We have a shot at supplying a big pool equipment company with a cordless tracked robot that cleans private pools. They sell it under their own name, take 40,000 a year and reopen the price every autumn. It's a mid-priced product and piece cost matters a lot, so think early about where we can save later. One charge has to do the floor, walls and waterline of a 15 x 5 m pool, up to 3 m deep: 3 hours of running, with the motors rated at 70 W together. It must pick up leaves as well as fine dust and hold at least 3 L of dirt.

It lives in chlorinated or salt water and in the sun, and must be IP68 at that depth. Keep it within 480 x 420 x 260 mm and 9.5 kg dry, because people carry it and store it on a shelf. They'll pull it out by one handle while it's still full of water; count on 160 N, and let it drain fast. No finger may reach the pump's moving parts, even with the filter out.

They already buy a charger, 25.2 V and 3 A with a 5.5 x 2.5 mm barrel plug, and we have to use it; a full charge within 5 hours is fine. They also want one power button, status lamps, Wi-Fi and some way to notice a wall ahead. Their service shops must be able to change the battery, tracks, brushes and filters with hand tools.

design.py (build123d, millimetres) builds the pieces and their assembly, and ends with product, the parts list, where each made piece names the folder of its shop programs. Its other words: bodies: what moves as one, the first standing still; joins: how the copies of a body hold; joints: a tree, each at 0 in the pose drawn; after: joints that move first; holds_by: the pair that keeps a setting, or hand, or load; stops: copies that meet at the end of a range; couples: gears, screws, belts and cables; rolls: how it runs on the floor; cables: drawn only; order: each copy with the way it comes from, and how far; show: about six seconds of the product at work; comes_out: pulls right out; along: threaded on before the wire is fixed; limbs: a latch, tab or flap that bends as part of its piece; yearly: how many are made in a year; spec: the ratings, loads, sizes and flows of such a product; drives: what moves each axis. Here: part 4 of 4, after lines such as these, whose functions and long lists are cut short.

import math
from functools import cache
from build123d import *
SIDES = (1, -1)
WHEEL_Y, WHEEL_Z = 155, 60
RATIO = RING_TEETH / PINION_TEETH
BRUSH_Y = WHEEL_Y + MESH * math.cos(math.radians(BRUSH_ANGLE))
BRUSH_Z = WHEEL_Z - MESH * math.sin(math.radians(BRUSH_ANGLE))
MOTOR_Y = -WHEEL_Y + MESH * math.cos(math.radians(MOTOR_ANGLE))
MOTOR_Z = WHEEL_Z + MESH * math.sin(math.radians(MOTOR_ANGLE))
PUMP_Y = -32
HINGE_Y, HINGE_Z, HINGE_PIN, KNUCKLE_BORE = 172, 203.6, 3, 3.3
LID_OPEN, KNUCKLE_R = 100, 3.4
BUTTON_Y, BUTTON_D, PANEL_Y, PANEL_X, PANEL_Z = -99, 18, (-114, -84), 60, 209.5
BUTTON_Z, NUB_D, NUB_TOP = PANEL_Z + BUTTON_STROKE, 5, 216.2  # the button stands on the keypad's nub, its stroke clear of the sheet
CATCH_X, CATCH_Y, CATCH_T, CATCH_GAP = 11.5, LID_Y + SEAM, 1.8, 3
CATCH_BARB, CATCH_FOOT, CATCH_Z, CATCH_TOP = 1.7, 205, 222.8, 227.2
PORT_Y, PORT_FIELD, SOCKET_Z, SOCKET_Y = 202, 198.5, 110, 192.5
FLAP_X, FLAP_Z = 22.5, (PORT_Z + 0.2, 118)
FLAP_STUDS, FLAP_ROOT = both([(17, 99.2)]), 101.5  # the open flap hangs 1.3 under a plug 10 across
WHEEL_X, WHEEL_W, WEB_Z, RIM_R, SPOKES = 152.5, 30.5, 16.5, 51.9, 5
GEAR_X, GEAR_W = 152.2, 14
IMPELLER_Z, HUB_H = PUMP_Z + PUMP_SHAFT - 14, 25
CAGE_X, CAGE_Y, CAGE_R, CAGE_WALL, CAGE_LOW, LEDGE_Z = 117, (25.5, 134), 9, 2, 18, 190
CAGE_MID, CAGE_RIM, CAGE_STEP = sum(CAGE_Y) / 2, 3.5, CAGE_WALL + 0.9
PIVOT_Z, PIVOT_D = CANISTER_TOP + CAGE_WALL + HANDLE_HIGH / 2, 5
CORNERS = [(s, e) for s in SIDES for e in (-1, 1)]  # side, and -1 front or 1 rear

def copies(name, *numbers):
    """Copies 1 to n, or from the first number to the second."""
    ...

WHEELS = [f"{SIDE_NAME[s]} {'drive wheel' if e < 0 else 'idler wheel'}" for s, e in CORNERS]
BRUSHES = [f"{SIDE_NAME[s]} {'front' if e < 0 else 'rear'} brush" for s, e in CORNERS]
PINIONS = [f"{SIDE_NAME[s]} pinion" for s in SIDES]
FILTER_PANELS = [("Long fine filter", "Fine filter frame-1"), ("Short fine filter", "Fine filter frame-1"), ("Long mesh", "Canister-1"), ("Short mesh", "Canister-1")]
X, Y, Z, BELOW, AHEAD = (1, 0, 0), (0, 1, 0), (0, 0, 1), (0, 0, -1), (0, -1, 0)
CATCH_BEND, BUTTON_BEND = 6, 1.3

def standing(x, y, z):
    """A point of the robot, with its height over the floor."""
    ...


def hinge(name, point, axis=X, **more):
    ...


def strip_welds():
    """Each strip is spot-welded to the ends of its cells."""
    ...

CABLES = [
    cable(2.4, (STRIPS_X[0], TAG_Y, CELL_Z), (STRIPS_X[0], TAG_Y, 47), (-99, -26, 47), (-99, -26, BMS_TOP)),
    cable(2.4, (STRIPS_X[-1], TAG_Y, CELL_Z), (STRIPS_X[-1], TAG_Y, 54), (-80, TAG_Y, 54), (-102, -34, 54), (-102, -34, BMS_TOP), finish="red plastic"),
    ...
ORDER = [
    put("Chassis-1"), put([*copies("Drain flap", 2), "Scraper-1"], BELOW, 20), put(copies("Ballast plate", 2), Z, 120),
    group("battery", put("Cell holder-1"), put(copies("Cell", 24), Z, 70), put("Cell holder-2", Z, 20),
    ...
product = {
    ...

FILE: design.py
    "joins": [
        *[[c, "Chassis-1", "snap"] for c in [*copies("Drain flap", 2), "Scraper-1"]],
        ["Vent flap-1", "Vent pocket-1", "snap"], ["Inlet flap-1", "Canister-1", "snap"], ["Port flap-1", "Port panel-1", "snap"], ["Outlet grille-1", "Top deck-1", "snap"],
        *[[f"Side cover-{k}", held, "snap"] for k in (1, 2) for held in (f"Side frame-{k}", *copies("Wheel cap", 2 * k - 1, 2 * k))],
        *[[f"Shaft bush-{k}", f"Side frame-{k}", "press"] for k in (1, 2)],
        *[[f"Brush bush-{k}", f"Side frame-{(k + 1) // 2}", "press"] for k in range(1, 5)],
        *[[f"{a}-{k}", f"{b}-{k}", "press"] for k in range(1, 5) for a, b in (("Wheel bush", "Wheel"), ("Brush cap", "Brush core"), ("Brush sleeve", "Brush core"), ("Brush gear", "Brush core"))],
        *[[f"Shaft seal-{k}", "Motor box-1" if k < 5 else "Box lid-1", "press"] for k in range(1, 7)],
        *[[cell, holder, "press"] for cell in copies("Cell", 24) for holder in copies("Cell holder", 2)], *strip_welds(),
        *[[pad, "Pack wrap-1", "glue"] for pad in copies("Battery pad", 2)], ["Desiccant bag-1", "Motor box-1", "glue"], ["Leak probe-1", "Motor box-1", "glue"],
        ["Sensor window-1", "Range sensor-1", "glue"], ["Range sensor-1", "Sensor bezel-1", "press"], ["Power button-1", "Keypad-1", "press"],
        ["Panel potting-1", "Panel box-1", "glue"], ["Socket potting-1", "Port panel-1", "glue"],
        # Thread locker on the motors' screws and on those that turn
        *[[f"Motor screw-{4 * n + k + 1}", motor, "glue"] for n, motor in enumerate((*copies("Gear motor", 2), "Pump motor-1")) for k in range(4)],
        *[[f"Shaft screw-{k + 1}", shaft, "glue"] for k, shaft in enumerate((*copies("Gear motor shaft", 2), "Pump motor shaft-1"))],
        *[[f"Axle screw-{k + 1}", f"Brush axle-{k % 2 + 1}", "glue"] for k in range(4)],
        *[[c, "Upper shell-1", "press"] for c in copies("Float", 2) + copies("Hinge pin", 2)],
        # Ultrasonic: the cage's PP fuses with the nonwoven, and flows into the polyester mesh and locks it
        *[[c, cage, "weld"] for name, cage in FILTER_PANELS for c in copies(name, 2)],
        ["Canister-1", "Fine filter frame-1", "snap"], ["Canister cover-1", "Canister-1", "snap"],
    ],
    "joints": [
        *[hinge(name, (s * WHEEL_X, e * WHEEL_Y, WHEEL_Z)) for name, (s, e) in zip(WHEELS, CORNERS)],
        *[hinge(name, (s * GEAR_X, e * BRUSH_Y, BRUSH_Z)) for name, (s, e) in zip(BRUSHES, CORNERS)],
        *[hinge(name, (s * GEAR_X, MOTOR_Y, MOTOR_Z)) for name, s in zip(PINIONS, SIDES)],
        hinge("impeller", (0, PUMP_Y, IMPELLER_Z), Z),
        hinge("lid", (0, HINGE_Y, HINGE_Z), (-1, 0, 0), range=[0, LID_OPEN], after={"catch": CATCH_BEND}, holds_by="hand"),
        {"name": "canister", "type": "slide", "on": "frame", "moves": "canister", "at": standing(0, CAGE_MID, LEDGE_Z), "axis": list(Z), "range": [0, 200], "comes_out": True, "holds_by": "hand", "after": {"lid": LID_OPEN}},
        hinge("canister handle", (0, CAGE_MID, PIVOT_Z), (-1, 0, 0), on="canister", range=[0, 180], after={"lid": LID_OPEN}, holds_by="hand"),
    ],
    "limbs": [
        {"name": "catch", "of": "Lid-1", "box": [[-CATCH_X - 0.5, CATCH_Y - 3, CATCH_FOOT + 3], [CATCH_X + 0.5, CATCH_Y + CATCH_T + 1, CATCH_TOP + 1]],
         "at": standing(0, CATCH_Y + CATCH_T / 2, CATCH_FOOT + 3), "axis": [-1, 0, 0], "range": [0, CATCH_BEND]},
        {"name": "button", "of": "Keypad-1", "box": [[-3.4, BUTTON_Y - 3.4, PANEL_Z - 4], [3.4, BUTTON_Y + 3.4, NUB_TOP + 1]], "at": standing(26, BUTTON_Y, PANEL_Z), "axis": list(AHEAD),
         "range": [0, BUTTON_BEND], "with": ["Power button-1"]},
        {"name": "port flap", "of": "Port flap-1", "box": [[-FLAP_X - 1, SOCKET_Y, FLAP_ROOT], [FLAP_X + 1, PORT_Y, FLAP_Z[1] + 1]], "at": standing(0, PORT_FIELD + 0.2, FLAP_ROOT),
         "axis": [-1, 0, 0], "range": [0, 135]},
    ],
    "stops": [*({"joint": "lid", "at": angle, "between": ["Lid-1", "Upper shell-1"]} for angle in (0, LID_OPEN)), {"joint": "canister", "at": 0, "between": ["Fine filter frame-1", "Middle frame-1"]},
              *({"joint": "canister handle", "at": angle, "between": ["Canister handle-1", "Canister cover-1"]} for angle in (0, 180))],
    "couples": [
        *[{"follows": name, "drive": WHEELS[2 * k], "ratio": RATIO, "between": [f"Drive pinion-{k + 1}", f"Wheel-{2 * k + 1}"]} for k, name in enumerate(PINIONS)],
        *[{"follows": WHEELS[2 * k + 1], "drive": WHEELS[2 * k], "ratio": 1, "between": [f"Wheel-{2 * k + 2}", f"Wheel-{2 * k + 1}"], "belt": f"Track-{k + 1}"} for k in (0, 1)],
        *[{"follows": name, "drive": WHEELS[k], "ratio": RATIO, "between": [f"Brush gear-{k + 1}", f"Wheel-{k + 1}"]} for k, name in enumerate(BRUSHES)],
    ],
    # At the wheel: 0.8 N m and 135 rpm through 46:12 at 90%, which is 13 m/min of track
    "drives": [
        *[{"joint": WHEELS[2 * k], "by": [f"Gear motor-{k + 1}", f"Gear motor shaft-{k + 1}"], "rated": 2.7, "peak": 6, "speed": 210} for k in (0, 1)],
        {"joint": "impeller", "by": ["Pump motor-1", "Pump motor shaft-1"], "rated": 0.13, "peak": 0.3, "speed": 16800},
    ],
    "rolls": {"along": list(AHEAD), "wheels": [[name, f"Wheel-{k + 1}"] for k, name in enumerate(WHEELS)], "driven_by": WHEELS[0]},
    # PACK: 22.2 V (25.2 V full) from the cells through the protection board (10 A) and the battery lead to J1 and a 10 A fuse.
    # CHARGE: 25.2 V 3 A from the socket, through its lead and M12 connector to J2, a 4 A fuse and the switch Q5.
    # VM: 22.2 V, 3.8 A running and 8.6 A peak, switched by Q1. Each motor has its driver built in; its five-core lead carries
    #   supply, return (through a shunt), speed, direction and Hall pulses: J3 and J4 the drives (1.9 A peak), J5 the pump (4.8 A peak).
    # 5 V, 2 A from the step-down converter: through M12 connectors the panel (J6: button, lamps, Wi-Fi) and the range sensor (J7).
    #   The button or the charger starts the converter, and the controller holds it on; switched off, the board takes 25 uA.
    # 3.3 V, 0.6 A: controller, gyroscope and the leak probe at J8. The power button, or a plugged charger, opens Q1 and so stops all drives. There are no brakes.
    # LEAK: the controller reads the probe before it closes Q1 or Q5. Once the probe is wet, it holds both open until a shop resets it, and flashes the lamps.
    "cables": CABLES,
    "order": ORDER,
    "show": [
        {"move": {"button": BUTTON_BEND}, "seconds": 0.2}, {"move": {"button": 0}, "seconds": 0.2},
        {"move": {WHEELS[0]: 400, WHEELS[2]: 400, "impeller": 2880}, "seconds": 2, "steady": True},
        {"move": {WHEELS[0]: 150, WHEELS[2]: 150, "impeller": 4680}, "seconds": 1.3, "steady": True},
        {"move": {"catch": CATCH_BEND}, "seconds": 0.2}, {"move": {"lid": LID_OPEN}, "seconds": 0.9},
        {"move": {"canister handle": 90}, "seconds": 0.4}, {"move": {"canister": 190}, "seconds": 1},
    ],
    "spec": {"size": [430, 380, 230], "grams": 8200, "volts": 22.2, "watts": 70, "ip": 68, "run_hours": 3,
             "loads": [{"on": "Handle fascia-1", "newtons": 160, "way": list(AHEAD), "at": standing(0, -190, 180)}]},  # lifted out by its handle, full of water
}
